**Kick-off memo: hydrogen-electric ATV field robot**

Research farms and growers want a quiet, exhaust-free carrier that repeats routes between trial plots. The operator must still be able to ride it there. We will build a four-wheeled ATV with saddle, handlebar and front rack that runs on hydrogen and can also drive itself. It drives itself only in sight of a person who holds a stop transmitter, so obstacle sensing is outside this project.

**Targets**
- Carry a 100 kg rider and 40 kg on the rack.
- 22 km/h, with 5 kW of traction power from a 48 V system.
- Climb 15° of firm soil for short spells, fully laden, and hold there if power fails.
- Work three hours at 8 km/h on level soil. Sites have no compressor, so hydrogen must be filled or exchanged without one.
- 200 mm of clearance under the chassis, standing empty, and at least 140 mm of wheel travel.
- Turn within a 7 m headland.
- Pass a 1.2 m gate with the wheels straight, and fit a 2.3 m trailer bed.
- Weigh no more than 350 kg empty.

**Given interfaces**
Customers keep spare wheels, so we use theirs: 25x8-12 tyres in front, 25x10-12 behind, and 12 inch rims on four studs on a 110 mm circle. Hand controls are standard ones for a 22.2 mm bar.

**Safety and environment**
It works outdoors in rain, mud and dust. Every stop control must cut drive and gas and apply a brake without relying on software. Leaked hydrogen must not collect.

**Making it**
We expect to build five a year, to order. This is a premium product, but tooling has to pay for itself on a handful of machines. We are a fabrication and machine shop. We have no budget for press dies or injection moulds, and one welder works from one frame fixture.

---

**What the slope and the three hours demand**

My mass budget is 270 kg, but the pieces add up to about 300 kg, so I size with that. With rider and load it is 441 kg, or 4,330 N. Soil resists with about a tenth of that, 433 N. On 15° the wheels must push 1,120 + 420 = 1,540 N. At a 312 mm tyre radius that is 480 N m at the rear axle.

At 8 km/h on the level, 433 N × 2.2 m/s is 0.96 kW at the tyres. With losses and electronics I allow 1.4 kW, or 4.2 kWh in three hours.

**A small stack and a large buffer**

A fuel cell that drives the motor directly must give about 5.6 kW. That takes five 1.2 kW modules at 13 kg each, and they still miss the peaks. I use one module and two 25.6 V, 60 Ah batteries in series. The batteries hold 3.1 kWh and supply 110 A steadily and 270 A briefly. A converter charges them from the stack.

High-pressure cylinders cannot be refilled without the compressor that the sites lack, so the gas is stored in metal hydride, which fills at low pressure. Two 900-litre cylinders give about 1,800 l × 3 Wh/l × 0.5 = 2.7 kWh. One cylinder would leave hardly any reserve over the 4.2 kWh.

Hydride cools as it releases gas. The cylinders therefore lie in a box behind the saddle, directly above the fuel cell, and two 100 mm ducts bring them its warm cooling air.

**One motor, two stages, no differential**

Hub motors would need about 240 N m in each wheel, add unsprung mass and take two controllers. A single 5 kW motor in the frame gives 24 N m at 2,000 rpm and 55 N m at its peak.

For 22 km/h the ratio must be near 10.7:1. In one belt stage from 24 teeth, the large pulley would be 652 mm across, more than the tyre. In one gear stage from 19 teeth of module 2, the wheel would be 406 mm across and hang to 162 mm above the ground. So I split the ratio: a dry 8M belt, 24 to 60 teeth, then spur gears of 19 and 81 teeth in oil.

That gives 240 N m at the axle, and 555 N m at the peak against the 480 needed. At the peak the teeth carry 555 / 0.081 = 6.9 kN, about 500 MPa at the pinion's root, so both gears are of case-hardened 16MnCr5.

The output shaft drives both half shafts without a differential. This is simple and pulls well in mud, but it scrubs the tyres in turns. One half shaft can also see the whole 555 N m, which is 485 MPa of shear in its 18 mm bar. S355 would yield at 205 MPa of shear, so the half shafts are ordered in hardened steel with a yield strength of at least 1,000 MPa, which is 577 MPa in shear.

**Four plates that hold the suspension**

A solid rear axle would change the belt's centre distance as it moved. With the final drive fixed in the frame, all four corners get double wishbones.

Each axle's pivots sit between two 4.76 mm plates 220 mm apart. The rear pair also holds the gearcase. Pivot holes are drilled in line after welding, and shims take up what remains.

Lower rails and posts are 30 mm box tube, which gives the plates flat faces to lie on. The upper rails are bent from 25 x 2 mm round tube. At full bump each rear spring pushes with 41 N/mm × (29 + 88) mm = 4.8 kN. I estimate 260 MPa in the upper rails at the tail posts, still to be tested, so they are of S355 and not S235. The fatigue life of the welds there must be worked out before release.

**Steering by hand or by servo**

I estimate that turning the front tyres at a standstill takes about 975 N × 0.7 × 80 mm = 55 N m each, or some 75 N m at the column. The servo gives 1.27 N m through 20:1 and 3:1, about 60 N m after losses and 120 N m at its peak. That covers standstill turns in short spells.

The column turns 44° each way against a fixed post. A clutch frees it when power is lost, so a rider can always steer.

**Stopping without software**

Key, kill switch, stop button and radio receiver are in series. Together they feed the contactor, the gas valves and the coil of a spring-applied motor brake. Opening any of them cuts drive and gas and sets the brake: 32 N m × 10.66 = 340 N m at the axle, or 1,090 N at the tyres. From 22 km/h that stops the laden machine in about 8 m.

Hydraulic discs do the normal braking. The rear disc sits on the pinion shaft, where the gears multiply its torque by 4.3.

The cylinder box leans 3° forward. Its highest edge, at the back, has open slots and a hydrogen sensor.

**Making five a year**

- **Frame, wishbones and racks:** sawn or bent tube and laser-cut plate, welded and powder-coated.
- **Knuckles, uprights and gearcase:** milled from aluminium plate. Castings would need patterns that five machines cannot repay.
- **Body panels:** 3 mm ASA, vacuum-formed on single-sided tools and trimmed on a router. This asks for smooth, open shapes.
- **Fuel-cell housing and cylinder hood:** flat 5 mm acrylic, cut by laser and cemented; the housing's sides are screwed on.
- **Small covers:** laser-sintered PA12, which needs no tool.
- **Bought:** motor, servo, batteries, fuel cell, cylinders, dampers, half shafts, brake calipers and wheels.

**Cables, assembly and service**

25 mm² leads join batteries, isolator, fuse, contactor and controller, all grouped around the battery bay. Leads and brake hoses to the handlebar hang in loops that take up the steering.

The batteries slide into the welded frame from the sides, and the final drive goes in from below. Motor, steering, suspension, electronics and panels follow. The fuel-cell module bolts to the tail as one unit, then come the cylinder box and the wheels. To change a battery, the footwell and one side stop come off and the hold-down bar is unscrewed. Four thumb screws free the cylinder hood.

**Check against the brief**

- **Payload:** the climbing, braking and range figures include 100 kg and 40 kg; to be proved by test.
- **22 km/h:** met. 188 rpm gives 22 km/h, and the steady thrust of 770 N exceeds the 433 N of rolling drag.
- **15° climb:** met on torque, 555 against 480 N m; tyre grip to be tested. The climb takes twice the motor's rated torque, and its maker must still say for how long it stands the heat. Steadily it climbs only about 4°.
- **Hold on 15°:** to be tested. On soil, rolling drag adds to the brake's 1,090 N against a pull of 1,120 N, but the rear tyres must grip. On hard ground the brake alone falls just short. The brief asks for firm soil, where 1,090 + 420 = 1,510 N should hold; for hard ground the manual, still to be written, must set a limit of 12°, where the pull is 4,330 N × sin 12° = 900 N. The brake stays at 32 N m, which may already lock the rear tyres on loose soil: 50 N m would brake with 1,710 N, about all the weight I estimate on them in a hard stop, and lock them on nearly any ground.
- **Three hours:** (3.1 + 2.7) / 1.4 = 4.1 h before converter losses, to be tested.
- **Hydrogen without a compressor:** the hydride cylinders can be exchanged with the hood off; to be tested.
- **Clearance:** met, 243 mm under the skid plate's screws. The joints beside the wheels hang lower.
- **Wheel travel:** met, about 160 mm in front and 178 mm behind.
- **7 m turn:** about 6.4 m estimated from 24° on the outer wheel, to be tested because of the locked rear axle.
- **Gate and trailer:** met, at most about 1,090 mm wide over the suspension's travel, and 2,050 mm long.
- **Mass:** about 300 kg without cables against 350, to be weighed.
- **Stop controls:** met by the series circuit.
- **Gas venting:** slots at the highest edge; to be tested.
- **Driving itself:** steering servo, brake actuator and navigation computer are on board; to be tested.
- **5 kW at 48 V, given wheels and hand controls:** met.
- **Quiet, exhaust-free:** the stack burns nothing and gives off spent air and water; the noise of gears, fan and blower is to be measured.
- **Weather:** to be tested.
- **Cost:** not costed. No press dies or injection moulds are needed.

Known weak spots: there is no anti-roll bar, and I estimate 19° of body roll per g, so fast turns need care; whether a bar must be added is to be settled from the tilt tests. The machine could tip onto its rider, so the motor controller is to lower the top speed as the steering turns. It can read the angle from the servo's encoder over CAN, and without that signal it must hold the lowest limit. This function isn't in the model yet. The limits themselves are still open and must be proved on a tilt table before release. At full droop and lock the front springs clear the tyres by only about 5 mm. The tolerances of tyres and welded arms must be added up against that; if they use it up, the lock or the droop has to be cut. The machine cannot see obstacles and depends on the person with the transmitter.

design.py (build123d, millimetres) builds the pieces and their assembly, and ends with product, the parts list, where each made piece names the folder of its shop programs. Its other words: bodies: what moves as one, the first standing still; joins: how the copies of a body hold; joints: a tree, each at 0 in the pose drawn; stops: copies that meet at the end of a range; loops: pins that close a linkage; couples: gears, screws, belts and cables; rolls: how it runs on the floor; springs: their two ends; cables: drawn only; order: each copy with the way it comes from, and how far; show: about six seconds of the product at work; along: threaded on before the wire is fixed; bends: pressed aside as the other moves; seat: steadied by a rider; carries: the load of its use; yearly: how many are made in a year; spec: the ratings, loads, sizes and flows of such a product; drives: what moves each axis; tools: tool points with their payload. Part 1 of 5:

FILE: design.py
"""Hydrogen-electric quad, built as a field robot. x runs to the rear, y to the right; the origin is on the floor under the rear axle."""
import functools
import math

from build123d import *
from build123d.topology import SkipClean


SIDES = (-1, 1)  # left, right
THIN, SHEET, PLATE, THICK, HEAVY = 1.9, 3.04, 4.76, 6.35, 9.53  # stock sheet and plate
CLEAR = {3: 3.4, 4: 4.5, 5: 5.5, 6: 6.6, 8: 9, 10: 10.5}  # clearance holes
CLINCH = {4: 5.4, 5: 6.4, 6: 8.7}  # holes for self-clinching nuts
K5 = {d: d + 0.01 for d in (15, 20, 30)}  # bearing seats
SLIP, LEAD_IN, EDGE_BREAK, DEBURR, TAP_DEPTH = 0.02, 0.5, 0.5, 0.3, 18
PRESS, N7, HUB_FIT = 0.08, 0.02, 0.06  # interference of pressed-in parts, of bearing rings, and of wheel bearings in aluminium


def sin(a): return math.sin(math.radians(a))
def cos(a): return math.cos(math.radians(a))
def tan(a): return math.tan(math.radians(a))


def leaning(x, z, angle):
    """A place on the middle plane whose x axis rises to the rear by the angle."""
    return Pos(x, 0, z) * Rot(0, -angle, 0)


def aim(origin, z_dir, x_dir=None):
    return Plane(origin, x_dir=x_dir, z_dir=z_dir).location


def ring(diameter, count, start=0):
    return [(diameter / 2 * cos(start + 360 * k / count), diameter / 2 * sin(start + 360 * k / count)) for k in range(count)]


def four(x, y):
    return [(a * x, b * y) for a in SIDES for b in SIDES]


def mirrored_path(half):
    return [*((x, -y, z) for x, y, z in half), *reversed(half)]


def spot(place, x=0, y=0, z=0):
    return (place * Pos(x, y, z)).position


# ---- Body panels. Rows give the creases of the tool side, one half; outlines are (along, across, radius) on the trimming plane.
PANEL = 3
BODY_HALF = 530
SEAT_SLOPE, DECK_SLOPE, NOSE_SLOPE = 12, 3, 45
DECK_KINK = (38, 815)
SEAT_DECK, REAR_DECK = leaning(*DECK_KINK, SEAT_SLOPE), leaning(*DECK_KINK, DECK_SLOPE)
FRONT_DECK_Z, TANK_TOP_Z, FLOOR_Z, WELL_TOP_Z = 832.5, 932, 313, 555
SIDE_Y, FASCIA_X, LAMP_X = 187, -1478, -1462
WELL_FRONT, WELL_REAR = (-788, -6), (-388, 9)  # foot of each footwell wall, and its lean


def deck(x):
    return x, DECK_KINK[1] + (x - DECK_KINK[0]) * tan(SEAT_SLOPE if x < DECK_KINK[0] else DECK_SLOPE)


def well_wall(wall, z, behind=0):
    """(x, z) on a footwell's wall, or so far behind it."""
    x, lean = wall
    return x + (z - FLOOR_Z) * tan(lean) + behind * math.copysign(1, lean) / cos(lean), z


def embossed(start, end, relief, way, heights):
    """Creases (offset, z) along a straight, each pushed aside by its depth; the relief's heights hold for a straight between the given ones."""
    shares = [((z - heights[0]) / (heights[1] - heights[0]), depth) for z, depth in relief]
    return [(start[0] + (end[0] - start[0]) * t + way * depth, start[1] + (end[1] - start[1]) * t) for t, depth in shares]


REAR_LAP = [well_wall(WELL_REAR, z, 2 * PANEL) for z in (470, 665)]
FRONT_LAP = [well_wall(WELL_FRONT, z, 2 * PANEL) for z in (460, 715)]
REAR_FENDER_AT = leaning(-345, 525, 20.5)
REAR_FENDER_ROWS = [
    (548, [(-312, 470), (-264, 648), (-140, 745), (-50, 765), (60, 782), (235, 805), (305, 735)]),
    (508, [(-338, 470), (-300, 668), (-172, 790), (-70, 818), (60, 836), (272, 846), (365, 740)]),
    (440, [*REAR_LAP, (-195, 792), (-85, 824), (60, 840), (300, 842), (390, 740)]),
    (310, [*REAR_LAP, (-225, 765), (-130, 812), (50, 828), (300, 830), (388, 735)]),
    (212, [*REAR_LAP, (-250, 750), (-165, 792), (40, 817), (292, 828), (382, 730)]),
    (180, [(-518, 420), (-503, 630), deck(-425), deck(-200), DECK_KINK, deck(290), (380, 730)])]
REAR_FENDER_OUTLINE = [(5, 172, 10), (-200, 172, 0), (-200, BODY_HALF, 0), (655, BODY_HALF, 0), (730, 490, 0), (760, 490, 0), (760, 252, 0), (668, 252, 15)]
FRONT_FENDER_AT = leaning(-818, 520, -20)
FRONT_FENDER_ROWS = [
    (548, [(-846, 460), (-868, 675), (-945, 770), (-1035, 826), (-1190, 816), (-1290, 785), (-1400, 650)]),
    (508, [(-824, 460), (-850, 705), (-922, 798), (-1015, 862), (-1200, 860), (-1350, 815), (-1470, 680)]),
    (440, [*FRONT_LAP, (-920, 802), (-1020, 854), (-1220, 856), (-1395, 818), (-1510, 690)]),
    (350, [*FRONT_LAP, (-925, 796), (-1030, 842), (-1240, 848), (-1435, 828), (-1535, 700)]),
    (300, [FRONT_LAP[0], well_wall(WELL_FRONT, 690, 2 * PANEL), (-950, 750), (-1085, FRONT_DECK_Z), (-1250, FRONT_DECK_Z), (-1450, FRONT_DECK_Z), (-1545, 705)]),
    (190, [FRONT_LAP[0], well_wall(WELL_FRONT, 640, 2 * PANEL), (-985, 690), (-1095, FRONT_DECK_Z), (-1250, FRONT_DECK_Z), (-1456, FRONT_DECK_Z), (-1550, 705)]),
    (120, [FRONT_LAP[0], well_wall(WELL_FRONT, 640, 2 * PANEL), (-985, 720), (-1085, 858), (-1250, 856), (-1460, 842), (-1554, 705)])]
FRONT_FENDER_OUTLINE = [(-760, 270, 0), (-622, 470, 40), (-440, BODY_HALF, 0), (30, BODY_HALF, 0), (30, 224, 0), (-285, 224, 40), (-385, 175, 40)]
TANK_AT = leaning(-590, 850, 23)
TANK_ROWS = [
    (232, [(-610, 735), (-700, 690), (-850, 630), (-960, 590), (-1080, 550)]),
    (214, [(-595, 770), (-700, 765), (-860, 755), (-1000, 755), (-1120, 735)]),
    (168, [(-580, 800), (-685, 882), (-860, 896), (-1020, 900), (-1140, 820)]),
    (95, [(-572, 812), (-652, TANK_TOP_Z), (-870, TANK_TOP_Z), (-1030, TANK_TOP_Z), (-1150, 840)])]
TANK_OUTLINE = [(-208, 95, 85), (-445, 95, 15), (-445, 150, 30), (-385, 205, 15), (-275, 222, 15), (-275, 260, 0), (30, 260, 0)]
FOOTWELL_AT = Pos(0, 0, WELL_TOP_Z) * Rot(180, 0, 0)
WELL_SECTION = [well_wall(WELL_FRONT, 600), well_wall(WELL_FRONT, FLOOR_Z), well_wall(WELL_REAR, FLOOR_Z), well_wall(WELL_REAR, 600)]
WELL_ROWS = [
    (548, [(-848, 600), (-818, 322), (-358, 322), (-305, 600)]),
    (508, [(-828, 600), (-802, 346), (-374, 346), (-331, 600)]),
    (478, [(-821, 600), (-795, 346), (-379, 346), (-339, 600)]),
    *((y, WELL_SECTION) for y in (452, 396, 386, 328, 318, 262)),
    *((y, [WELL_SECTION[0], well_wall(WELL_FRONT, z), *(well_wall(WELL_REAR, h, -curl) for h in (z, 600))]) for y, z, curl in ((238, 358, 12), (200, 368, 60)))]
WELL_RECESSES = [(498, 0), (450, 4), (442, 0), (410, 0), (FLOOR_Z, 8)]  # height and depth, in the middle of the front wall
FOOTWELL_ROWS = [(y, [line[0], *embossed(*line[:2], WELL_RECESSES, -(320 < y < 390), (600, FLOOR_Z)), *line[2:]]) for y, line in WELL_ROWS]
FOOTWELL_OUTLINE = [(-870, 212, 0), (-290, 212, 0), (-290, BODY_HALF, 0), (-372, BODY_HALF, 0), (-410, 494, 20), (-640, 494, 100), (-800, BODY_HALF, 0), (-870, BODY_HALF, 0)]
LAP_SCREWS, LAP_Z = (290, 395), 542
TREAD_HOLE, TREAD_HOLES = 18, [(x, y) for x in (*range(-710, -600, 26), *range(-538, -420, 26)) for y in range(294, 425, 26)]
FLAP_RIVET, FLAP_GAP = 7, 11
SIDE_PANEL_AT = Pos(0, -125, 0) * Rot(90, 0, 0)
SIDE_ROWS = [  # x, and (y, z) upward
    (-915, [(105, 440), (140, 520), (142, 645), (145, 675), (143, 720), (100, 880)]),
    (-858, [(110, 440), (198, 500), (200, 645), (206, 675), (204, 720), (112, 885)]),
    (-805, [(110, 465), (SIDE_Y, 525), (SIDE_Y, 650), (202, 680), (202, 735), (112, 890)]),
    (-690, [(110, 470), (SIDE_Y, 530), (SIDE_Y, 690), (192, 720), (186, 765), (112, 895)]),
    (-560, [(110, 470), (SIDE_Y, 535), (SIDE_Y, 690), (178, 730), (168, 770), (112, 900)]),
    (-400, [(105, 480), (160, 545), (160, 690), (158, 730), (152, 770), (105, 900)])]
SIDE_RIBS = [(554, 0), (562, 6), (570, 0), (622, 0), (630, 6), (638, 0)]  # they run out behind the two lower vents
SIDE_PANEL_ROWS = [(x, [*line[:2], *embossed(*line[1:3], SIDE_RIBS, x == -805, (525, 650)), *line[2:]]) for x, line in SIDE_ROWS]
SIDE_PANEL_OUTLINE = [(-872, 720, 6), (-836, 505, 10), (-785, 530, 40), (-526, 592, 8), (-510, 655, 40), (-446, 714, 4), (-582, 846, 6)]
SIDE_VENTS = [((-818, 712), (-808, 684), 30), ((-836, 612), (-818, 604), 20), ((-800, 586), (-780, 578), 20)]
FASCIA_AT = Pos(-1290, 0, 0) * Rot(0, -90, 0)
FASCIA_ROWS = [
    (486, [(-1230, 490), (-1240, 640), (-1245, 720), (-1245, 820)]),
    (452, [(-1345, 490), (-1370, 640), (-1378, 720), (-1372, 820)]),
    (340, [(-1420, 490), (LAMP_X, 640), (LAMP_X, 720), (LAMP_X, 820)]),
    (180, [(-1430, 490), (LAMP_X, 640), (LAMP_X, 720), (LAMP_X, 820)]),
    (145, [(FASCIA_X, 490), (FASCIA_X, 640), (FASCIA_X, 720), (FASCIA_X, 820)])]
FASCIA_OUTLINE = [(540, 140, 30), (625, 200, 60), (640, 262, 60), (696, 340, 60), (756, 455, 8), (780, 455, 8), (752, 350, 100)]  # clears the tyres at full lock and bump
LAMP_AT, LAMP_SIZE, LAMP_DEPTH, LAMP_SCREWS = (702, 260), (84, 56), 28, 52
GRILLE = [(z, 130, 16) for z in (575, 610, 645, 680, 715)]
SEAT_ROWS = [  # outer surface
    (186, [(-680, 790), (-520, 715), (-430, 660), (-200, 710), (-40, 750), (10, 740)]),
    (160, [(-680, 870), (-520, 815), (-420, 785), (-200, 822), (-15, 850), (30, 770)]),
    (105, [(-680, 888), (-520, 842), (-410, 824), (-200, 860), (5, 886), (42, 785)]),
    (40, [(-680, 892), (-520, 847), (-410, 829), (-200, 866), (8, 892), (45, 788)])]
SEAT_AT, SEAT_BEND = SEAT_DECK * Pos(0, 0, PANEL), -488

# ---- Wheels. Turned profiles are (diameter, z, chamfer); on a hub z runs outward from the wheel's face.
WHEELBASE, WHEEL_R = 1233, 312
FRONT, REAR = -WHEELBASE, 0
CORNERS = [(x, s) for x in (FRONT, REAR) for s in SIDES]
FRONTS, REARS = CORNERS[:2], CORNERS[2:]
WHEEL_Y, HUB_Y = {FRONT: 425, REAR: 412}, {FRONT: 465, REAR: 471}
TYRE_WIDTH, RIM_WIDTH = {FRONT: 203, REAR: 250}, {FRONT: 152, REAR: 190}  # 25x8-12 on 12x6, 25x10-12 on 12x7.5
BEAD_R, FLANGE_R, WELL_R = 152, 167, 138  # 12 inch AT rim
BEAD_SEAT, BEAD_TAPER, HUMP_R = 14, 5, 153  # a hump keeps each bead on its tapered seat
LUGS, LUG_HEIGHT, BEAD_GRIP = 18, 14, 1.6  # the bead's wire squeezes its toe on the seat
RIM_BEND, DISC_BEND = 3, 10
VALVE_HOLE, VALVE_CLOCK = 11.5, Rot(0, 0, 90)  # TR412 valve
STUDS, STUD_HOLE = ring(110, 4, 45), 11  # 4 x 110 wheel face; the studs are locked in the hub for good before the brake disc goes on
WHEEL_RIB = [(35, -11, 8), (96, -38, 12), (96, 38, 12), (35, 11, 8)]  # pressed up between the studs
HUB_PILOT, CAP_BORE, HUB_FLANGE, HUB_NUT_Z, DISC_Z = 58, 56.2, 10, -4, -40  # the rubber cap is stretched 3 % over the pilot
BEARING_Z, WHEEL_BEARING = -92, (30, 55, 32)  # DAC3055 double-row hub bearing, sold with the play for a tight seat
WHEEL_SHOULDER, WHEEL_GROOVE, WHEEL_CLIP = 48, (58, 2.15), 2  # DIN 472 groove
SPLINE_TEETH, SPLINE_BORE, SPLINE_MEAN = 20, 20, 20.9  # DIN 5480 22 x 1 x 20, as on the half shafts
HUB_SPLINE, SHAFT_SPLINE = (19.8, 22.2, 0), (19.6, 21.8, 0.04)  # root, tip, play
HUB_PROFILE = [(SPLINE_BORE, -91, 0.5), (K5[30], -91, 1), (K5[30], -60), (37, -60), (37, -44), (45.9, -44, 0.5), (45.9, DISC_Z), (76, DISC_Z, 1), (76, -HUB_FLANGE), (136, -HUB_FLANGE, 1),
               (136, 0, 1), (HUB_PILOT, 0), (HUB_PILOT, 13, 1), (48, 13), (48, HUB_NUT_Z), (22.5, HUB_NUT_Z), (22.5, -45), (SPLINE_BORE, -46.5)]
BRAKE_DISC, DISC_BORE, DISC_SCREWS = {FRONT: 180, REAR: 160}, 46, ring(61, 4)
DISC_T, DISC_TAP, SPANNER_HOLES = 3.42, 13, ring(28, 2)
CALIPER_EARS = [(-90, y) for y in (-40, 40)]

# ---- Suspension, with points as (y, z)
KNUCKLE_Z, KNUCKLE_T = -104, 50
PIVOT_Y, PIVOT_Z = {FRONT: 65, REAR: 135}, {FRONT: (316, 502), REAR: (280, 450)}  # the front arms are nearly as long as the tie rods and slope as they do, so the toe holds
BULKHEAD_GAP, SHIM = 220, 1  # shims are picked to suit the gap as welded and coated
PIVOT_SPAN = BULKHEAD_GAP - 2 * SHIM
BALL_RISE, CASTER = 98, 4  # 22 of trail
KINGPIN, BALL_X = leaning(FRONT, WHEEL_R, -CASTER), [s * BALL_RISE * sin(CASTER) for s in SIDES]
OUTER = {FRONT: [(y, WHEEL_R + s * BALL_RISE * cos(CASTER)) for s, y in zip(SIDES, (388, 379))], REAR: [(387, WHEEL_R - 85), (387, WHEEL_R + 85)]}
LOWER, UPPER = LEVELS = (0, 1)
ARM_LENGTH = {x: [math.dist((PIVOT_Y[x], z), p) for z, p in zip(PIVOT_Z[x], OUTER[x])] for x in OUTER}
ARM_DROOP = {x: [math.degrees(math.atan2(z - p[1], p[0] - PIVOT_Y[x])) for z, p in zip(PIVOT_Z[x], OUTER[x])] for x in OUTER}
TRAVEL = {FRONT: (-4.5, 23), REAR: (-8, 32.5)}  # of the lower arm: 160 and 180 at the wheel
PIVOT_TUBE, LEG_TUBE, SPACER_TUBE, PIVOT_PIN, PIN_TAP = (30, 3), {FRONT: (22, 3), REAR: (25, 3)}, (16, 2.5), 16, 22
BUSH_SEAT, BUSH_DEPTH, BUSH_FLANGE = 24.5, 17, 3
BUSH_PROFILE = [(16.2, -15), (24.58, -15, 0.8), (24.58, 0), (30, 0), (30, 2.85), (16.2, 2.85, 0.5)]
FRONT_LEG_X, SOCKET_REACH, SOCKET_T, SOCKET_BORE = (62, 13), 42, 24, 34
SOCKET_FLOOR, SOCKET_HOLE = -8, 28
REAR_LEG_X, EYE = [(-60, 60), (-60, 10)], 30
EYE_PROFILE = [(CLEAR[10], -EYE / 2), (EYE, -EYE / 2, 1), (EYE, EYE / 2, 1), (CLEAR[10], EYE / 2)]
TAPERS, TAPER = {12: (15, 16), 10: (13, 19)}, 8  # ball studs by their thread: large end and length of the 1:8 seat
BALL_STUD, TIE_STUD, STUD_THREAD = 27, 24, {12: 16.5, 10: 13.5}  # from the ball's centre to its seat; thread beyond the seat
BALL_SEAT, NUT_WINDOW = BALL_RISE - BALL_STUD, (46, 19)
TIE_OUTER = (93, 378, -21.5)  # behind the steering axis, from the middle plane, above the hub
TIE_ARM = [TIE_OUTER[2] + TIE_STUD + k for k in (0, TAPERS[10][1])]
KNUCKLE_OUTLINE = [(-17, -BALL_SEAT, 8), (17, -BALL_SEAT, 8), (36, -50, 15), (42, -14, 10), (72, TIE_ARM[0], 10), (107, TIE_ARM[0], 3), (107, TIE_ARM[1], 3), (42, TIE_ARM[1], 10), (36, 50, 15),
                   (17, BALL_SEAT, 8), (-17, BALL_SEAT, 8), (-42, 42, 10), (-101, 54, 9), (-101, 28, 9), (-56, 22, 10), (-56, -22, 10), (-101, -28, 9), (-101, -54, 9), (-42, -42, 10)]
UPRIGHT_OUTLINE = [(-42, -104, 3), (42, -104, 3), (42, 22, 20), (-8, 58, 10), (-8, 104, 3), (-42, 104, 3)]
CLEVIS_GAP, CLEVIS_HEIGHT, CLEVIS_WIDTH, CLEVIS_HOLE = 30.4, 30, 36, 10.3
DAMPER_X, DAMPER_ARM, DAMPER_STATION = {FRONT: BALL_X[UPPER], REAR: 70}, {FRONT: UPPER, REAR: LOWER}, {FRONT: 205, REAR: 150}
DAMPER_RISE = {x: d / 2 + SHEET + CLEVIS_HEIGHT for x, (d, _) in LEG_TUBE.items()}
SPRING_OD, SPRING_SEATS, SPRING_THREAD = {FRONT: 80, REAR: 78}, (40, 48), 42
BUMP_RUBBER, BUMP_GAP, PISTON_TOP = (34, 30), 16, 30  # the rubber is squeezed to this gap at full bump
SPRING_WIRE, SPRING_COILS, SPRING_PRELOAD = {FRONT: 9.5, REAR: 11}, {FRONT: 9.5, REAR: 12}, {FRONT: 25, REAR: 29}  # 25 and 41 N/mm; as drawn they carry the empty vehicle
SPRING_CUP, SPRING_PILOT = {x: d - 2 for x, d in SPRING_OD.items()}, {x: d - 2 * SPRING_WIRE[x] - 2 for x, d in SPRING_OD.items()}

# ---- Frame
BOX, BOX_WALL, CHANNEL_WALL = 30, 2, 3
HEAVY_BOX, POST_GAP, COPE_TIP, STAY_D, BUMPER_BEND = (BOX, BOX, 3), 3, 4, 16, 60
RAIL_Y, RAIL_TOP, RAIL_TUBE, RAIL_BEND = 100, 280, (25, 2), 75
POST_X = BULKHEAD_GAP / 2 + PLATE + BOX / 2
FRAME_FRONT, FRAME_REAR = -1400, POST_X + BOX / 2
RAKE, RAIL_KNEE = 25, (-1055, 790)
SLOPE = leaning(*RAIL_KNEE, -RAKE)  # along the falling part of the upper rails
RAIL_DROP = PLATE + RAIL_TUBE[0] / 2
POSTS = {"front": FRONT + POST_X, "bay": -850, "middle": -540, "rear": -POST_X, "tail": POST_X}
CROSS_MEMBERS = (FRAME_FRONT + BOX / 2, -1065, -885, -420, -260, POST_X)
BRACE = 170
OUTRIGGERS, OUTRIGGER_HALF, FLOOR_SCREWS = (-738, -572), 435, (320, 405)
BULKHEAD_OUTLINE = {FRONT: [(100, 285, 5), (100, 522, 8)],
                    REAR: [(118, 285, 0), (118, 262, 5), (153, 262, 15), (153, 300, 15), (122, 335, 20), (122, 395, 20), (153, 430, 15), (153, 475, 15), (76, 475, 4), (76, 375, 12), (40, 375, 12), (40, 475, 4)]}
BULKHEAD_WINDOW = 78
FENDER_BARS, FENDER_BAR_HALF, RACK_FOOT_Y = (-1160, -1380), 265, 245
TOWER_HALF, REAR_TOWER, REAR_TOWER_Z = 200, (80, 40, 5), 690
DAMPER_TOP = {FRONT: (160, FRONT_DECK_Z - BOX - CLEVIS_HEIGHT), REAR: (175, REAR_TOWER_Z - REAR_TOWER[1] / 2 - CLEVIS_HEIGHT)}
STRAP, SEAT_STRAPS, BOX_STRAPS, SEAT_STUD_Y, BOX_SCREW_Y = (40, 262), (-380, -90), (80, 185, 295), 55, 118
SKID_SCREWS, SKID_PILOT = (-1300, -960, -480, 60), 3.8
SKID_DRAIN, SKID_DRAINS = 30, [(x, 0) for x in range(-1150, 0, 200)]
FASCIA_SCREWS, PANEL_WASHER = (640, 725), (6.4, 18, 1.6)
BUMPER_PATH = mirrored_path([(FRAME_FRONT, 68, 265), (-1520, 68, 265), (-1520, 130, 600)])
BUMPER_BAR_PATH = mirrored_path([(-1545, 200, 470)])  # ends 40 clear of a tyre at full lock and bump


def crossing(a, slope_a, b, slope_b):
    x = (b[1] - a[1] + a[0] * tan(slope_a) - b[0] * tan(slope_b)) / (tan(slope_a) - tan(slope_b))
    return x, a[1] + (x - a[0]) * tan(slope_a)


UNDER_SEAT, UNDER_DECK = ((DECK_KINK[0], DECK_KINK[1] - RAIL_DROP / cos(a)) for a in (SEAT_SLOPE, DECK_SLOPE))
RAIL_LINE = [(-1430, RAIL_KNEE[1]), RAIL_KNEE, crossing(RAIL_KNEE, -RAKE, UNDER_SEAT, SEAT_SLOPE), crossing(UNDER_SEAT, SEAT_SLOPE, UNDER_DECK, DECK_SLOPE), (UNDER_DECK[0] + 316, UNDER_DECK[1] + 316 * tan(DECK_SLOPE))]
RAIL_PATH = [(x, 0, z) for x, z in RAIL_LINE]

# ---- Steering. On the column z runs up its axis from the upper rails
COLUMN_X, SERVO_GAP = 25, 80
COLUMN = SLOPE * Pos(COLUMN_X, 0, 0)
LOCK = 44
PLATE_Z = RAIL_TUBE[0] / 2
PITMAN_TOP, PITMAN_T, PITMAN_BALL = -424, TAPERS[10][1], (68, 18)
FOOT_BEARING_Z, FOOT_BAR, FOOT_BAR_Z = -476, (50, 20), -480.5
COLUMN_D, COLUMN_BORE, COLUMN_BUSH_SEAT, COLUMN_TOP, BAR_Z = 25, 25.03, 32, 194, 222
FOOT_SHOULDER, COLUMN_GROOVE = 30, (37, 1.6)  # DIN 472 groove
COLUMN_FOOT, COLUMN_THREAD, COLUMN_WASHER = -495, 18, (13, 20, 2)  # the ISO 7092 washer bears on the inner ring alone and covers the thread's run-out
STOP_R, STOP_D, PITMAN_FLANK = 60, 16, 23  # two horns of the arm meet a post at full lock
HORN = [(aside * sin(LOCK) - out * cos(LOCK), aside * cos(LOCK) + out * sin(LOCK), r) for out, aside, r in ((STOP_R - 14, STOP_D / 2 + 0.1, 8.5), (STOP_R + 8, STOP_D / 2 + 0.1, 2), (STOP_R + 8, 22, 6))]
PITMAN_OUTLINE = [(-46, 10, 20), *HORN, (-14, 44, 10), (-14, PITMAN_FLANK, 8.5), (25, PITMAN_FLANK, 20), (55, 31, 10), (PITMAN_BALL[0] + 13, 31, 12)]
COLUMN_PROFILE = [(0, COLUMN_FOOT), (12, COLUMN_FOOT, 1), (12, -475), (K5[15], -475, 0.5), (K5[15], -465), (20, -465), (20, -459), (COLUMN_D, -459, 1), (COLUMN_D, COLUMN_TOP), (0, COLUMN_TOP)]
COLUMN_BUSH_PROFILE = [(25.2, -14), (32.08, -14, 1), (32.08, 0), (42, 0), (42, 5), (25.2, 5, 0.5)]  # its flange stands clear of the gear: only the foot bearing holds the column endwise
STEER_TEETH, STEER_FACE, STEER_GEAR_Z, STEER_HUB, SERVO_SHAFT_D = (60, 20), (16, 20), 27, (50, 44), 14
STEER_GEAR_HOLE, STEER_GEAR_HOLES = 22, ring(78, 6)
STEER_GEAR_PROFILE = [(COLUMN_BORE, 0), (124, 0), (124, STEER_FACE[0]), (STEER_HUB[0], STEER_FACE[0]), (*STEER_HUB, 1), (COLUMN_BORE, STEER_HUB[1], LEAD_IN)]
STEER_PINION_PROFILE = [(SERVO_SHAFT_D + SLIP, 0), (44, 0), (44, STEER_FACE[1]), (SERVO_SHAFT_D + SLIP, STEER_FACE[1], LEAD_IN)]
PIN_D, PIN_Z, HUB_FLATS_Z = 9, (PITMAN_TOP - PITMAN_T / 2, STEER_GEAR_Z + 33), 22  # reamed for DIN 609 M8 fitted bolts
GEAR_GUARD, GEAR_GUARD_SCREWS = (65, 32), [(48, -66), (48, 66)]
SERVO_SCREWS = ring(52, 4, 45)
BAR_TUBE, BAR_BEND, GRIP_BORE = (22.2, 2), 45, 21.5  # 7/8 inch handlebar
BAR_MIDDLE = spot(COLUMN, z=BAR_Z)
BAR_PATH = mirrored_path([(-800, 380, 1062), (-885, 170, 1055), (BAR_MIDDLE.X, 85, BAR_MIDDLE.Z)])
CLAMP_Y, CLAMP_SCREW_X, CLAMP_SIZE = 38, 19, (56, 24)
CLAMP_HEIGHT = BAR_Z - COLUMN_TOP - HEAVY
BRACKET_AT, BRACKET_BEND = COLUMN * Pos(0, 0, BAR_Z + CLAMP_HEIGHT), 84
DISPLAY = (86, 190, 38)
DISPLAY_ON_BRACKET = Pos(BRACKET_BEND, 0, 0) * Rot(0, -RAKE, 0) * Pos(68, 0, SHEET)
DISPLAY_SCREWS, DISPLAY_SOCKETS, DISPLAY_KEYS = four(34, 86), [(-12, 16), (10, 16)], [(24, y) for y in (-24, 0, 24)]
POD_SCREWS, POD_HEIGHT, KEY_SWITCH_X = [(0, -14), (0, 14)], 22, -38
POD_PINCH, LEVER_PINCH, PINCH_SEAT = (-145, 17), (-180, -17), 8
LEVER_PIVOT, THROTTLE_PIVOT = (-160, 52), (-146, 0)

# ---- Traction drive (in the gearcase x runs to the rear, y up, z to the left)
OUTPUT_Z = WHEEL_R + PIVOT_Z[REAR][LOWER] - OUTER[REAR][LOWER][1]
MODULE, FINAL_TEETH, FINAL_FACE, BACKLASH = 2, (81, 19), (22, 24), 0.12
PINION_HEX, HEX_PLAY = 16, 0.1
HEX_BORE, MOTOR_SHAFT_D = 16.5, 22  # before the hexagon is broached; the motor's keyed shaft
PINION_AT = (-28, 96)
CASE_HALF, CASE_T, CASE_BOSS, GEAR_ROOM = PIVOT_SPAN / 2, 20, 38, 14
CASE_OUTLINE = [(-CASE_HALF, -70, 8), (-70, -102, 20), (70, -102, 20), (CASE_HALF, -70, 8), (CASE_HALF, 70, 8), (40, 120, 30), (26, 190, 12), (-82, 190, 12), (-CASE_HALF, 70, 8)]
CASE_SCREWS, CASE_DOWELS = [(-70, -82), (0, -94), (70, -82), (72, 74), (-80, 80), (18, 112)], [(-98, 0), (98, 0)]  # the halves meet on flange sealant
DOWEL, DOWEL_PLAY = (6, 20), 1  # in the left half the rear dowel stands in a slot that points at the front one
DOWEL_SLOT, DOWEL_SLOT_ENDS = (DOWEL[0] + SLIP, 12), [(CASE_DOWELS[1][0] + s * DOWEL_PLAY, CASE_DOWELS[1][1]) for s in SIDES]
OIL_PORTS = [(18, -76), (62, -40), (48, 56)]  # drain, level, filler with the breather
CASE_MOUNTS, CASE_TAP = (-55, 55), 20
REAR_CALIPER_AT = Pos(*PINION_AT) * Rot(0, 0, -90) * Pos((BRAKE_DISC[FRONT] - BRAKE_DISC[REAR]) / 2, 0, 0)
REAR_CALIPER_EARS = [tuple(spot(REAR_CALIPER_AT, *p))[:2] for p in CALIPER_EARS]
OUTPUT_BEARING, PINION_BEARING, COLUMN_BEARING = (30, 55, 13), (20, 47, 14), (15, 35, 11)  # 6006, 6204, 6202
OUTPUT_SEAL, PINION_SEAL = (30, 42, 7), (20, 32, 7)  # DIN 3760
SEAL_Z, SEAL_SHOULDER = CASE_BOSS - OUTPUT_SEAL[2], 1  # the seals go in last, from outside; until then a press sleeve reaches each inner ring through their seats
OUTPUT_END, SEAT_START, SEAT_END = 50, 42, 65
OUTPUT_PROFILE = [(SPLINE_BORE, -OUTPUT_END, 1.5), (K5[30], -OUTPUT_END, 1), (K5[30], -GEAR_ROOM), (37, -GEAR_ROOM), *((d, s * FINAL_FACE[0] / 2) for d, s in ((37, -1), (166, -1), (166, 1), (37, 1))),
                  (37, GEAR_ROOM), (K5[30], GEAR_ROOM), (K5[30], OUTPUT_END, 1), (SPLINE_BORE, OUTPUT_END, 1.5)]
GEAR_HOLE, GEAR_HOLES = 25, ring(100, 6)
RING_RELIEF, RING_WIRE, JOINT_GAP = (23, 16), 1.6, 1  # the snap rings of both inner joints open into a relief in the middle of the gear
PINION_END = [(42, FINAL_FACE[1] / 2), (26, FINAL_FACE[1] / 2), (26, GEAR_ROOM), (K5[20], GEAR_ROOM), (K5[20], SEAT_START - 1.5), (18.8, SEAT_START + 1.5), (18.8, SEAT_END - 0.5, 1),
              (12, SEAT_END - 0.5), (12, SEAT_END + 18.5, 1), (0, SEAT_END + 18.5)]
PINION_PROFILE = [*((p[0], -p[1], *p[2:]) for p in reversed(PINION_END)), *PINION_END]
KEY, KEYWAY, MOTOR_KEY, MOTOR_KEYWAY = (5, 18), 2.3, (6, 25), 2.8  # DIN 6885 A, for shafts of 14 and 22
REAR_DISC_Z = CASE_BOSS + DISC_Z - KNUCKLE_Z - KNUCKLE_T
DISC_HUB_PROFILE = [(HEX_BORE, SEAT_START), (28, SEAT_START), (28, 48), (45.9, 48, 0.5), (45.9, REAR_DISC_Z), (76, REAR_DISC_Z), (76, 60.5, 1),
                    (32, 60.5), (32, SEAT_END, 1), (HEX_BORE, SEAT_END, 0.5)]
BELT_PITCH, BELT_TEETH, BELT_WIDTH, BELT_BACK, CORD_LINE = 8, (60, 24), 21, 2.4, 0.7  # 8M belt, 960 long
BELT_GROOVE, BELT_Y = (5.2, 3.5), (SEAT_START + SEAT_END) / 2
PULLEY_D = [round(n * BELT_PITCH / math.pi - 2 * CORD_LINE, 1) for n in BELT_TEETH]
PULLEY_PROFILE = [(HEX_BORE, SEAT_START), (PULLEY_D[0], SEAT_START), (PULLEY_D[0], SEAT_END), (HEX_BORE, SEAT_END, 0.5)]
PULLEY_HOLE, PULLEY_HOLES, SMALL_PULLEY = 34, ring(88, 6), 29
BELT_CENTRES = 308.6
MOTOR_X, MOTOR_Z, MOTOR_FACE = PINION_AT[0] - BELT_CENTRES, OUTPUT_Z + PINION_AT[1], 30
MOTOR_SCREWS, MOTOR_LENGTH, MOTOR_BRAKE = ring(146, 4, 45), 148, (140, 52)
MOTOR_KEY_FLOOR = MOTOR_SHAFT_D / 2 - 3.5
PULLEY_SEAT = [BELT_Y - MOTOR_FACE + s * SMALL_PULLEY / 2 for s in SIDES]
GUARD_SCREWS, GUARD_SPACER, GUARD_GAP = [(-83, 66), (150, 12)], (12, 2.5), 42  # behind and below the motor's axis
CV_OUTER = 343
CV_INNER = CV_OUTER - OUTER[REAR][LOWER][0] + PIVOT_Y[REAR]

# ---- Batteries and electronics
BATTERY, BATTERY_X, BATTERY_Y = (258, 168, 186), -695, 84
TRAY_Z, HOLD_DOWN, BATTERY_BAR, BATTERY_POST = RAIL_TOP + BOX, 140, (304, 40, 20), 12
TRAY_HALF, BATTERY_SIDE, BATTERY_STOP_Y = 162, BATTERY_Y + BATTERY[1] / 2 - 2, 188
TRAY_LIP, TRAY_PAD = BATTERY[0] / 2 + 2, 6  # 4 a side round the case, which the pads fill
TRAY_FLANGE, TRAY_DRAIN, TRAY_DRAINS = (22, 45), 6.5, [(e * 80, s * 50) for e in SIDES for s in SIDES]  # drains
BATTERY_PAD, BATTERY_POST_HEIGHT = 6, BATTERY[2] + 4  # the pad is squeezed by a third
SHELF_Z, SIDE_SCREWS, SIDE_SCREW_Z = 560, (-760, -660), 598
BAY_X = sum(CROSS_MEMBERS[1:3]) / 2
CONTROL_SHELF, CONTROL_SHELF_LENGTH = SLOPE * Pos(180, 0, PLATE_Z), 150
TANK_SCREWS, STOP_X = [(-795, -24), (-795, 24)], -706
UNITS = {  # length, width, height, place
    "Motor controller": (180, 130, 52, Pos(-690, 0, SHELF_Z + SHEET)),
    "Charging converter": (150, 54, 48, Pos(-700, -148, SHELF_Z + SHEET)),
    "Contactor": (50, 48, 52, Pos(-748, 148, SHELF_Z + SHEET)),
    "Main fuse": (54, 30, 28, Pos(-655, 148, SHELF_Z + SHEET)),
    "Brake actuator": (124, 84, 96, Pos(BAY_X, -38, RAIL_TOP + SHEET)),
    "Auxiliary converter": (100, 62, 34, Pos(BAY_X, 46, RAIL_TOP + SHEET)),
    "Navigation computer": (96, 84, 38, CONTROL_SHELF * Pos(64, 84, SHEET)),
    "Stop receiver": (60, 44, 28, CONTROL_SHELF * Pos(46, 8, SHEET)),
    "Precharger": (50, 26, 28, Pos(-690, 80, SHELF_Z + SHEET))}
ISOLATOR_AT, ISOLATOR_SPAN, PANEL_HOLE = aim((-490, RAIL_Y + BOX / 2, 400), (0, 1, 0), (-1, 0, 0)), 64, 22.5  # behind the right battery, in reach from the footwell
UNIT_EAR, PLUG, STUD_X, POLE_X, POLE = 8, 10, 12, 100, 12
PORTS = {  # end, y, z, diameter
    "Motor controller": {"plus": (-1, 48, 34, 16), "minus": (-1, -48, 38, 16), "return": (-1, -22, 14, 13), "servo": (-1, 20, 14, 13), "U": (1, -53, 26, 16), "V": (1, -35, 26, 16), "W": (1, -17, 26, 16),
                         "Hall": (1, 18, 26, 12), "bus in": (1, 34, 26, 12), "bus out": (1, 50, 26, 12)},
    "Charging converter": {"in": (1, 15, 24, 16), "plus": (1, -15, 24, 10), "minus": (-1, 15, 14, 10)},
    "Stop receiver": {"board": (-1, -13, 14, 10)},
    "Brake actuator": {"supply": (-1, 26, 14, 12), "left": (-1, -26, 38, 11), "right": (-1, 26, 38, 11), "rear": (1, -26, 38, 11)},
    "Auxiliary converter": {"plus": (1, 16, 17, 10), "minus": (1, -16, 17, 10), "brake": (-1, -16, 14, 12), "board": (-1, 16, 14, 12)},
    "Navigation computer": {"board": (1, -22, 16, 12), "bus": (1, 22, 28, 12), "display": (-1, -22, 22, 12), "throttle": (-1, 16, 22, 12)}}
BOARD_PORTS = {  # end, y, diameter of the lead
    "supply": (-1, -32, 5), "lamps": (-1, -21, 4), "switches": (-1, -5.5, 5), "key": (-1, 11.5, 4), "radio": (-1, 27.5, 5),
    "sensor": (1, -30, 4), "valve": (1, -19, 4), "brake": (1, -8, 4), "contactor": (1, 3, 4), "stop": (1, 14, 4), "bus": (1, 28, 5)}
BOARD_PEGS = {"supply": [0], "lamps": [0], "switches": [-3.85, 3.85], "key": [0], "radio": [-2.35, 2.35], "brake": [0], "stop": [0]}  # of the Micro-Fit sockets
UNIT_SCREWS = {name: [place * Pos(s * (length / 2 + UNIT_EAR), 0, 0) for s in SIDES] for name, (length, _, _, place) in UNITS.items()}
BOARD, BOARD_HOLES, BOARD_ON_SHELF, STANDOFF = (100, 96, 1.6), four(45, 43), Pos(64, -92, 0), 10
BOARD_COVER, BOARD_COVER_SCREWS, STANDOFF_HOLE = (138, 106, 32), four(50, 58.5), 4.2
COVER_WALL, GASKET, GASKET_GAP, LEAD_WINDOW, LEAD_Z = 3, 3, 2, (78, 12), STANDOFF + BOARD[2] + 3

# ---- Front rack
RACK_Z, RACK_TUBE, RACK_BEND, RACK_HALF, RACK_STRUTS = 882, (20, 1.5), 45, 425, (-290, -100, 100, 290)
RACK_PATH = [(FENDER_BARS[0] + COPE_TIP, RACK_STRUTS[-1]), (-1035, RACK_STRUTS[-1]), (-1035, RACK_HALF), (-1435, RACK_HALF), (-1480, 200), (-1480, 0)]  # one half
RACK_FOOT, RACK_FOOT_D, RACK_TAP = RACK_Z - FRONT_DECK_Z - PANEL, 24, 24
SLEEVE = 16  # rack feet and box spacers reach through the fenders and bear on steel
RACK_FOOT_PROFILE = [(0, -PANEL), (SLEEVE, -PANEL, 0.3), (SLEEVE, 0), (RACK_FOOT_D, 0, 0.3), (RACK_FOOT_D, RACK_FOOT - COPE_TIP), (0, RACK_FOOT - COPE_TIP)]

# ---- Fuel cell, its housing and guard
CLEAR_SHEET = 5
HOOP_Y, HOOP_X, HOOP_Z = 118, 484, (283, 705)
HOOP_PATH = [(x, 0, z) for x, z in ((FRAME_REAR + HEAVY + PLATE, HOOP_Z[1]), (HOOP_X, HOOP_Z[1]), (HOOP_X, HOOP_Z[0]), (FRAME_REAR + HEAVY + PLATE, HOOP_Z[0]))]
GUARD_TUBE, GUARD_BEND, GUARD_Z = (16, 2), 32, (385, 595)
GUARD_PATH = mirrored_path([(372, 278, 0), (HOOP_X - (RACK_TUBE[0] + GUARD_TUBE[0]) / 2, 278, 0)])
CARRIER_BOLTS, LOCK_WASHER = (-150, -55, 55, 150), (8.7, 16.6, 2.5)
HOUSING = (247, 510, 390)
HOUSING_AT = Pos(205, 0, HOOP_Z[0] + RACK_TUBE[0] / 2 + PLATE)
CARRIER_STRAPS = (50, 195)
SIDE_WALL_SCREWS = [(143, 350), (146, 292), (146, 250), (209, 250), (127, 60)]
REFLECTOR_AT, DRAIN_AT, CELL_FRONT = (183, 330), (127, -70), 22
FAN_AT, FAN_D, FAN_FILTER, FAN_SCREWS = (20, 180), 176, (204, 14), four(88, 88)  # cooling air comes in behind the gearcase, between the wheels' spray
AIR_BORE, HOSE, HOSE_BEND, HOSE_TAIL, TAIL_D = 16, (26, 3), 36, 16, 20.6  # the hose is stretched 3 % over its tails
NOZZLE, NOZZLE_TOP, AIR_INLET = (-26, -16), 86, (-140, 286)  # the blower's hose runs up under the fender and in to the stack
BLOWER_AT, BLOWER_SEAT, BLOWER_SCREWS = (-206, 142), 72, [(72, -244), (160, -244)]
FILTER_AT, FILTER = (-196, 148), (104, 136)
STACK_X, HOUSING_PORTS = 45, [(60, 330), (100, 330), (140, 330)]
DUCT_Y, DUCT_X, DUCT_D, SPIGOT, FLANGE, FLANGE_T = 190, (184, 276), 100, 18, 120, 4  # 100 mm ventilation duct
FLANGE_SCREWS = four(48, 48)

# ---- Cylinder box
STORE, SPACER = (365, 500, 236), 20
STORE_X = 15
STORE_AT = REAR_DECK * Pos(STORE_X, 0, PANEL + SPACER)
STORE_SCREWS, STORE_SCREW_Z = (-90, 90), 17
STORE_MOUNTS = [(x - STORE_X, s * BOX_SCREW_Y) for x in BOX_STRAPS for s in SIDES]
STORE_FLANGE, STORE_FLANGES = (26, 110), (CLEAR_SHEET, STORE[0] - CLEAR_SHEET)
CYLINDER_D, CYLINDER_X, CYLINDER_Z, CYLINDER_END, CYLINDER_CLAMPS = 92, (162, 278), 78, -192, (-65, 75)
REGULATOR_AT, VALVE_AT, TEE_AT, SENSOR_AT = (42, -85), (342, -198), (230, -212, 118), (190, 216)
COCK_SPINDLE, COCK_HEIGHT, OUTLET_Z, SOLENOID = (-22, 27), 38, 26, 30
STORE_VENTS, VENT_SIZE, HAND_HOLE = (-150, -50, 50, 130), (50, 5), 92
STORE_PORTS, STORE_OUTLETS = [(100, 20), (100, 50)], (165, 192, 219)
DUCT_FEET = [HOUSING_AT * Pos(DUCT_X[0], s * DUCT_Y, HOUSING[2]) for s in SIDES]
DUCT_HEADS = [STORE_AT * Pos(DUCT_X[1], s * DUCT_Y, 0) for s in SIDES]


# ================================================================ Places

def on_hub(corner, z=0):
    x, s = corner
    return aim((x, s * (HUB_Y[x] + z), WHEEL_R), (0, s, 0), (1, 0, 0))


def on_wheel(corner):
    return on_hub(corner, WHEEL_Y[corner[0]] - HUB_Y[corner[0]])


def on_knuckle(corner, z=0):
    """On a front hub, leaning back by the caster."""
    return on_hub(corner, z) * Rot(0, 0, corner[1] * CASTER)


def on_arm(corner, level, along=0, out=0, up=0):
    """On a wishbone: y runs out from its pivot, z is square to its plane."""
    x, s = corner
    return Pos(x + along, s * PIVOT_Y[x], PIVOT_Z[x][level]) * Rot(0, 0, 90 - 90 * s) * Rot(-ARM_DROOP[x][level], 0, 0) * Pos(0, out, up)


def outer_joint(corner, level, along=0):
    return on_arm(corner, level, along, ARM_LENGTH[corner[0]][level]).position


def lengthwise(point, along=0, way=1):
    """A place whose z axis runs along the vehicle."""
    return aim(Vector(point) + (along, 0, 0), (way, 0, 0), (0, 1, 0))


def damper_eyes(corner):
    x, s = corner
    return Vector(x + DAMPER_X[x], s * DAMPER_TOP[x][0], DAMPER_TOP[x][1]), on_arm(corner, DAMPER_ARM[x], DAMPER_X[x], DAMPER_STATION[x], DAMPER_RISE[x]).position


def on_damper(corner, z=0):
    top, foot = damper_eyes(corner)
    return aim(top, foot - top, (1, 0, 0)) * Pos(0, 0, z)


def damper_length(x, lift=0):
    """From eye to eye, with the lower arm lifted by that angle."""
    angle = lift - ARM_DROOP[x][LOWER]
    if DAMPER_ARM[x] == UPPER:
        y, z = ARM_LENGTH[x][LOWER] * cos(angle), PIVOT_Z[x][LOWER] - PIVOT_Z[x][UPPER] + ARM_LENGTH[x][LOWER] * sin(angle)
        reach, arm = math.hypot(y, z), ARM_LENGTH[x][UPPER]
        angle = math.degrees(math.atan2(z, y) + math.acos((reach ** 2 + arm ** 2 - math.dist(*OUTER[x]) ** 2) / (2 * reach * arm)))
    eye = Vector(DAMPER_STATION[x], DAMPER_RISE[x]).rotate(Axis.Z, angle) + (PIVOT_Y[x], PIVOT_Z[x][DAMPER_ARM[x]])
    return (eye - DAMPER_TOP[x]).length


def spring_length(x):
    return damper_length(x) - sum(SPRING_SEATS)


def tie_balls(s):
    return spot(COLUMN, PITMAN_BALL[0], s * PITMAN_BALL[1], PITMAN_TOP + TIE_STUD), spot(KINGPIN, TIE_OUTER[0], s * TIE_OUTER[1], TIE_OUTER[2])


def on_tie_end(s, end):
    """At a tie rod's ball: x runs along the rod, z toward the stud."""
    balls = tie_balls(s)
    along, stud = (balls[1 - end] - balls[end]).normalized(), Plane(KINGPIN).z_dir if end else -Plane(COLUMN).z_dir
    return aim(balls[end], stud - along * stud.dot(along), along)


def on_case(s, z=0, at=(0, 0)):
    """On a shaft of the final drive, z outward on that side."""
    return aim((at[0], s * z, OUTPUT_Z + at[1]), (0, s, 0), (1, 0, 0))


def on_bar(s):
    """At an end of the handlebar: x outward, y forward."""
    end, knee = (Vector(p) for p in (BAR_PATH[:2] if s < 0 else BAR_PATH[:-3:-1]))
    out = (end - knee).normalized()
    return aim(end, out.cross(Vector(-1, 0, 0)), out)


def on_lap(wall, y, behind=0):
    """At a screw that joins a footwell to a fender, z toward the rider."""
    x, z = well_wall(wall, LAP_Z)
    return aim((x, y, z), (-math.copysign(cos(wall[1]), wall[1]), 0, abs(sin(wall[1])))) * Pos(0, 0, -behind)


def on_flap(wall, s, behind=0):
    """At the rivet that ties a footwell's outer flap to a fender, z toward the rider."""
    top, foot = (0, 1) if wall == WELL_FRONT else (3, 2)
    outer, inner = ([Vector(line[k][0], s * y, line[k][1]) for k in (top, foot)] for y, line in WELL_ROWS[1:3])
    a, b = (low + (high - low) * ((LAP_Z - low.Z) / (high.Z - low.Z)) for high, low in (outer, inner))
    normal = (b - a).cross(outer[0] - outer[1] + inner[0] - inner[1])
    return aim((a + b) / 2, normal * normal.Z) * Pos(0, 0, -behind)


def rail_over(x):
    """Height above the lower rail, and slope, of the upper rail's centre line."""
    (x0, z0), (x1, z1) = next(pair for pair in zip(RAIL_LINE, RAIL_LINE[1:]) if x < pair[1][0])
    return z0 + (z1 - z0) * (x - x0) / (x1 - x0) - RAIL_TOP, math.degrees(math.atan2(z1 - z0, x1 - x0))


TIE_LENGTH, TIE_END, TIE_THREAD = (tie_balls(1)[0] - tie_balls(1)[1]).length, 42, 36
TIE_ROD, TIE_ROD_D = round(TIE_LENGTH) - 48, 14
TIE_ROD_PROFILE = [(0, 0), (10, 0, 1), (10, TIE_THREAD), (TIE_ROD_D, TIE_THREAD + 2), (TIE_ROD_D, TIE_ROD - TIE_THREAD - 2), (10, TIE_ROD - TIE_THREAD), (10, TIE_ROD, 1), (0, TIE_ROD)]
FLIP = Rot(180, 0, 0)


# ================================================================ Modelling helpers

def rounded_line(corners, radii, closed):
    """Straights between the corners, with a tangent arc at each that has a radius."""
    ends, edges = [], []
    for k, (b, radius) in enumerate(zip(corners, radii)):
        if not radius:
            ends.append((b, b))
            continue
        into, out = (b - corners[k - 1]).normalized(), (corners[(k + 1) % len(corners)] - b).normalized()
        reach = radius * tan(into.get_angle(out) / 2)
        ends.append((b - into * reach, b + out * reach))
        edges.append(Edge.make_tangent_arc(b - into * reach, into, b + out * reach))
    for k in range(0 if closed else 1, len(corners)):
        start, end = ends[k - 1][1], ends[k][0]
        assert (end - start).dot(corners[k] - corners[k - 1]) > 0, f"no room for the radii at {corners[k]}"
        edges.append(Edge.make_line(start, end))
    return Wire.combine(edges, 1e-6)[0]


def flat(wire):
    face = Face(wire)
    return face if face.normal_at().Z > 0 else -face


def face_of(corners):
    """A face inside corners (x, y) or (x, y, radius)."""
    return flat(rounded_line([Vector(*c[:2]) for c in corners], [c[2] if len(c) > 2 else 0 for c in corners], True))


def both_sides(half):
    """An outline that is symmetric about its first axis."""
    return [*half, *((c[0], -c[1], *c[2:]) for c in reversed(half) if c[1])]


def spans(lines, blend):
    """Splits lines of creases into straights and blends; each is three Bezier poles, as weights of the creases."""
    steps = [sum((line[k + 1] - line[k]).length for line in lines) / len(lines) for k in range(len(lines[0]) - 1)]
    share = [blend / step if blend < 0.36 * step else 0.5 for step in steps]
    between = lambda k, t: {k: 1 - t, k + 1: t}
    out = []
    for k, f in enumerate(share):
        start, end = f if k else 0, 1 - f if k < len(share) - 1 else 1
        if k:
            out.append([between(k - 1, 1 - share[k - 1]), {k: 1}, between(k, f)])
        if end > start:
            out.append([between(k, t) for t in (start, (start + end) / 2, end)])
    return out


def lifted(poles, wall):
    """The poles of the bicubic patch that lies a wall's thickness off a biquadratic one."""
    at = lambda p, t: p[0] * (1 - t) ** 2 + p[1] * (2 * t * (1 - t)) + p[2] * t ** 2
    along = lambda p, t: (p[1] - p[0]) * (1 - t) + (p[2] - p[1]) * t
    cubic = lambda a, b, c, d: [a, (b * 18 - a * 5 - c * 9 + d * 2) / 6, (c * 18 - d * 5 - b * 9 + a * 2) / 6, d]
    thirds, rows = (0, 1 / 3, 2 / 3, 1), []
    for u in thirds:
        line, slope = [at(p, u) for p in zip(*poles)], [along(p, u) for p in zip(*poles)]
        rows.append(cubic(*(at(line, v) + at(slope, v).cross(along(line, v)).normalized() * wall for v in thirds)))
    return [list(row) for row in zip(*(cubic(*line) for line in zip(*rows)))]


def sculpted(grid, place, blend, wall=0):
    """Patches of the smooth surface over a grid of creases, in the coordinates of a place, and lifted by a wall."""
    plane = Plane(place)
    grid = [[plane.to_local_coords(Vector(p)) for p in row] for row in grid]
    if (grid[-1][1] - grid[0][1]).cross(grid[len(grid) // 2][-1] - grid[len(grid) // 2][0]).Z < 0:
        grid.reverse()
    mix = lambda us, vs: sum((grid[i][j] * (a * b) for i, a in us.items() for j, b in vs.items()), Vector())
    patches = [[[[mix(u, v) for v in across] for u in down] for across in spans(grid, blend)] for down in spans(list(zip(*grid)), blend)]
    return [[lifted(p, wall) if wall else p for p in row] for row in patches]

def under(patches, floor):
    """The solid between a sculpted surface and a plane below it."""
    faces = [Face.make_bezier_surface(p) for row in patches for p in row]
    rims = [*(p[0] for p in patches[0]), *(p[-1] for p in patches[-1]), *([q[0] for q in row[0]] for row in patches), *([q[-1] for q in row[-1]] for row in patches)]
    feet = [[Vector(p.X, p.Y, floor) for p in rim] for rim in rims]
    walls = [Face.make_bezier_surface([rim, foot]) for rim, foot in zip(rims, feet)]
    return Solid(Shell([*faces, *walls, Face(Wire([Edge.make_bezier(*foot) for foot in feet]))]))


def shell_of(grid, place, blend, wall):
    """A formed sheet before it is trimmed."""
    inner, outer = sculpted(grid, place, blend, 1e-9), sculpted(grid, place, blend, wall)
    rims = lambda s: [*(p[0] for p in s[0]), *(p[-1] for p in s[-1]), *([q[0] for q in row[0]] for row in s), *([q[-1] for q in row[-1]] for row in s)]
    return Solid(Shell([*(Face.make_bezier_surface(p) for row in inner + outer for p in row), *(Face.make_bezier_surface([a, b]) for a, b in zip(rims(inner), rims(outer)))]))


def left_half(rows):
    return [[(x, -y, z) for x, z in line] for y, line in rows]


def full_width(rows):
    return left_half(rows) + [[(x, y, z) for x, z in line] for y, line in reversed(rows)]


def chamfered(profile):
    """The (radius, z) corners of a turned profile, with its chamfers."""
    points, out = [Vector(p[0] / 2, p[1]) for p in profile], []
    for k, p in enumerate(profile):
        near = (points[k - 1], points[(k + 1) % len(points)])
        out += [points[k] + (q - points[k]).normalized() * p[2] for q in near] if len(p) > 2 else [points[k]]
    return [(p.X, p.Y) for p in out]


def strip(line, thickness, radius):
    """Corners of a bent sheet's section: the line is one face, and the sheet lies to its left."""
    points = [Vector(p) for p in line]
    ways = [(b - a).normalized() for a, b in zip(points, points[1:])]
    near, far = [], []
    for p, a, b in zip(points, [ways[0], *ways], [*ways, ways[-1]]):
        turn = a.cross(b).Z
        q = p + Vector(-a.Y - b.Y, a.X + b.X) * (thickness / (1 + a.dot(b)))
        radii = (0, 0) if abs(turn) < 1e-9 else (radius + thickness, radius) if turn > 0 else (radius, radius + thickness)
        near.append((p.X, p.Y, radii[0]))
        far.append((q.X, q.Y, radii[1]))
    return near + far[::-1]


def gear_face(teeth):
    """Involute teeth at 20 degrees, one of them on +x."""
    pitch = MODULE * teeth / 2
    base, root, tip = pitch * cos(20), pitch - 1.25 * MODULE, pitch + 1.1 * MODULE
    involute = lambda r: math.degrees(math.tan(math.acos(base / r)) - math.acos(base / r))
    half = lambda r: 90 / teeth - math.degrees(BACKLASH / 2 / pitch) + involute(pitch) - involute(max(r, base))
    at = lambda r, a: (r * cos(a), r * sin(a))
    low = max(base, root)
    tooth = [Edge.make_three_point_arc(*(at(r, s * half(r)) for r in (low, (low + tip) / 2, tip))) for s in SIDES]
    tooth += [Edge.make_line(at(root, s * half(base)), at(base, s * half(base))) for s in SIDES if base > root]
    tooth += [Edge.make_three_point_arc(at(tip, -half(tip)), at(tip, 0), at(tip, half(tip))), Edge.make_line(at(root, half(root)), at(root, 360 / teeth - half(root)))]
    return toothed(tooth, teeth)


def toothed(tooth, count):
    return flat(Wire.combine([edge.rotate(Axis.Z, 360 * k / count, transform=True) for k in range(count) for edge in tooth], 1e-6)[0])


def spline(root, tip, play):
    """Corners of a splined section with 30 degree flanks."""
    half = lambda d: 90 / SPLINE_TEETH - math.degrees(((d - SPLINE_MEAN) * tan(30) + play) / d)
    return [(d / 2 * cos(a), d / 2 * sin(a)) for k in range(SPLINE_TEETH) for d, s in ((root, -1), (tip, -1), (tip, 1), (root, 1)) for a in [360 * k / SPLINE_TEETH + s * half(d)]]


def pulley_groove():
    """A groove of the large pulley on +x, with its flanks drawn out past the rim."""
    r = BELT_GROOVE[0] / 2
    centre = PULLEY_D[0] / 2 - BELT_GROOVE[1] + r
    lips = [Vector(centre - r * cos(80), s * r * sin(80)) for s in SIDES]
    flanks = [Edge.make_line(lip, lip + Vector(sin(80), s * cos(80)) * 4) for s, lip in zip(SIDES, lips)]
    return Wire([flanks[0].reversed(), Edge.make_three_point_arc(lips[0], (centre - r, 0), lips[1]), flanks[1]])


def slot_face(start, end, width):
    with BuildSketch() as sketch:
        SlotCenterPoint((Vector(start) + end) / 2, end, width)
    return sketch.face()


# Features: each works on the part that is being built.
CUT = Mode.SUBTRACT


def turned(profile, mode=Mode.ADD):
    revolve(Plane.XZ * face_of(chamfered(profile)), Axis.Z, mode=mode)


def spun(corners, mode=Mode.ADD):
    revolve(Plane.XZ * face_of(corners), Axis.Z, mode=mode)


def prism(outline, z0, z1, plane=Plane.XY, mode=Mode.ADD):
    extrude(plane.offset(z0) * (outline if isinstance(outline, Face) else face_of(outline)), z1 - z0, dir=plane.z_dir, mode=mode)


def block(x0, x1, y0, y1, z0, z1, radius=0, plane=Plane.XY, mode=Mode.ADD):
    prism([(x0, y0, radius), (x1, y0, radius), (x1, y1, radius), (x0, y1, radius)], z0, z1, plane, mode)


def boss(diameter, z0, z1, at=((0, 0),), plane=Plane.XY, mode=Mode.ADD):
    with Locations(*(plane.location * Pos(x, y, (z0 + z1) / 2) for x, y in at)):
        Cylinder(diameter / 2, abs(z1 - z0), mode=mode)


def holes(diameter, at=((0, 0),), z0=-700, z1=700, plane=Plane.XY):
    boss(diameter, z0, z1, at, plane, CUT)


def seat(diameter, mouth, floor, at=(0, 0)):
    """A bore with a lead-in at its mouth."""
    inward = math.copysign(LEAD_IN, floor - mouth)
    section = face_of([(0, mouth), (diameter / 2 + LEAD_IN, mouth), (diameter / 2, mouth + inward), (diameter / 2, floor), (0, floor)])
    revolve(Pos(*at) * (Plane.XZ * section), Axis((*at, 0), (0, 0, 1)), mode=CUT)


def hexagon(flats, z0, z1, mode=Mode.ADD):
    prism(ring(flats / cos(30), 6), z0, z1, mode=mode)


def keyway(width, reach):
    block(0, reach, -width / 2, width / 2, -100, 100, mode=CUT)


def round_tube(size, z0, z1, plane=Plane.XY):
    boss(size[0], z0, z1, plane=plane)
    holes(size[0] - 2 * size[1], z0=z0, z1=z1, plane=plane)


def box_tube(z0, z1, plane=Plane.XY, size=(BOX, BOX, BOX_WALL)):
    w, h, wall = size[0] / 2, size[1] / 2, size[2]
    block(-w, w, -h, h, z0, z1, wall + 1, plane)
    block(wall - w, w - wall, wall - h, h - wall, z0, z1, 1, plane, CUT)


def bent_tube(points, size, radius):
    corners = [Vector(p) for p in points]
    with BuildSketch(Plane(corners[0], z_dir=corners[1] - corners[0])) as section:
        Circle(size[0] / 2)
        Circle(size[0] / 2 - size[1], mode=CUT)
    sweep(section.sketch, rounded_line(corners, [0, *[radius] * (len(corners) - 2), 0], False))


def mitre(point, normal):
    """Saws off what lies beyond a plane."""
    split(bisect_by=Plane(point, z_dir=normal), keep=Keep.BOTTOM)


def folded(line, thickness, half_width, plane=Plane.XZ):
    prism(strip(line, thickness, thickness), -half_width, half_width, plane)


def formed(name):
    """A thermoformed panel, trimmed, with its windows and holes."""
    grid, place, blend, outline, windows, drilled = panel(name)
    sheet = shell_of(grid, place, blend, PANEL)
    keep = Solid.extrude(Face(face_of(outline).outer_wire(), [w.outer_wire() for w in windows]), (0, 0, 600))
    drills = [Solid.make_cylinder(d / 2, 4 * PANEL, Plane(place.inverse() * at).offset(-2 * PANEL)) for d, at in drilled]
    with SkipClean():
        add((sheet & keep).cut(*drills), clean=False)
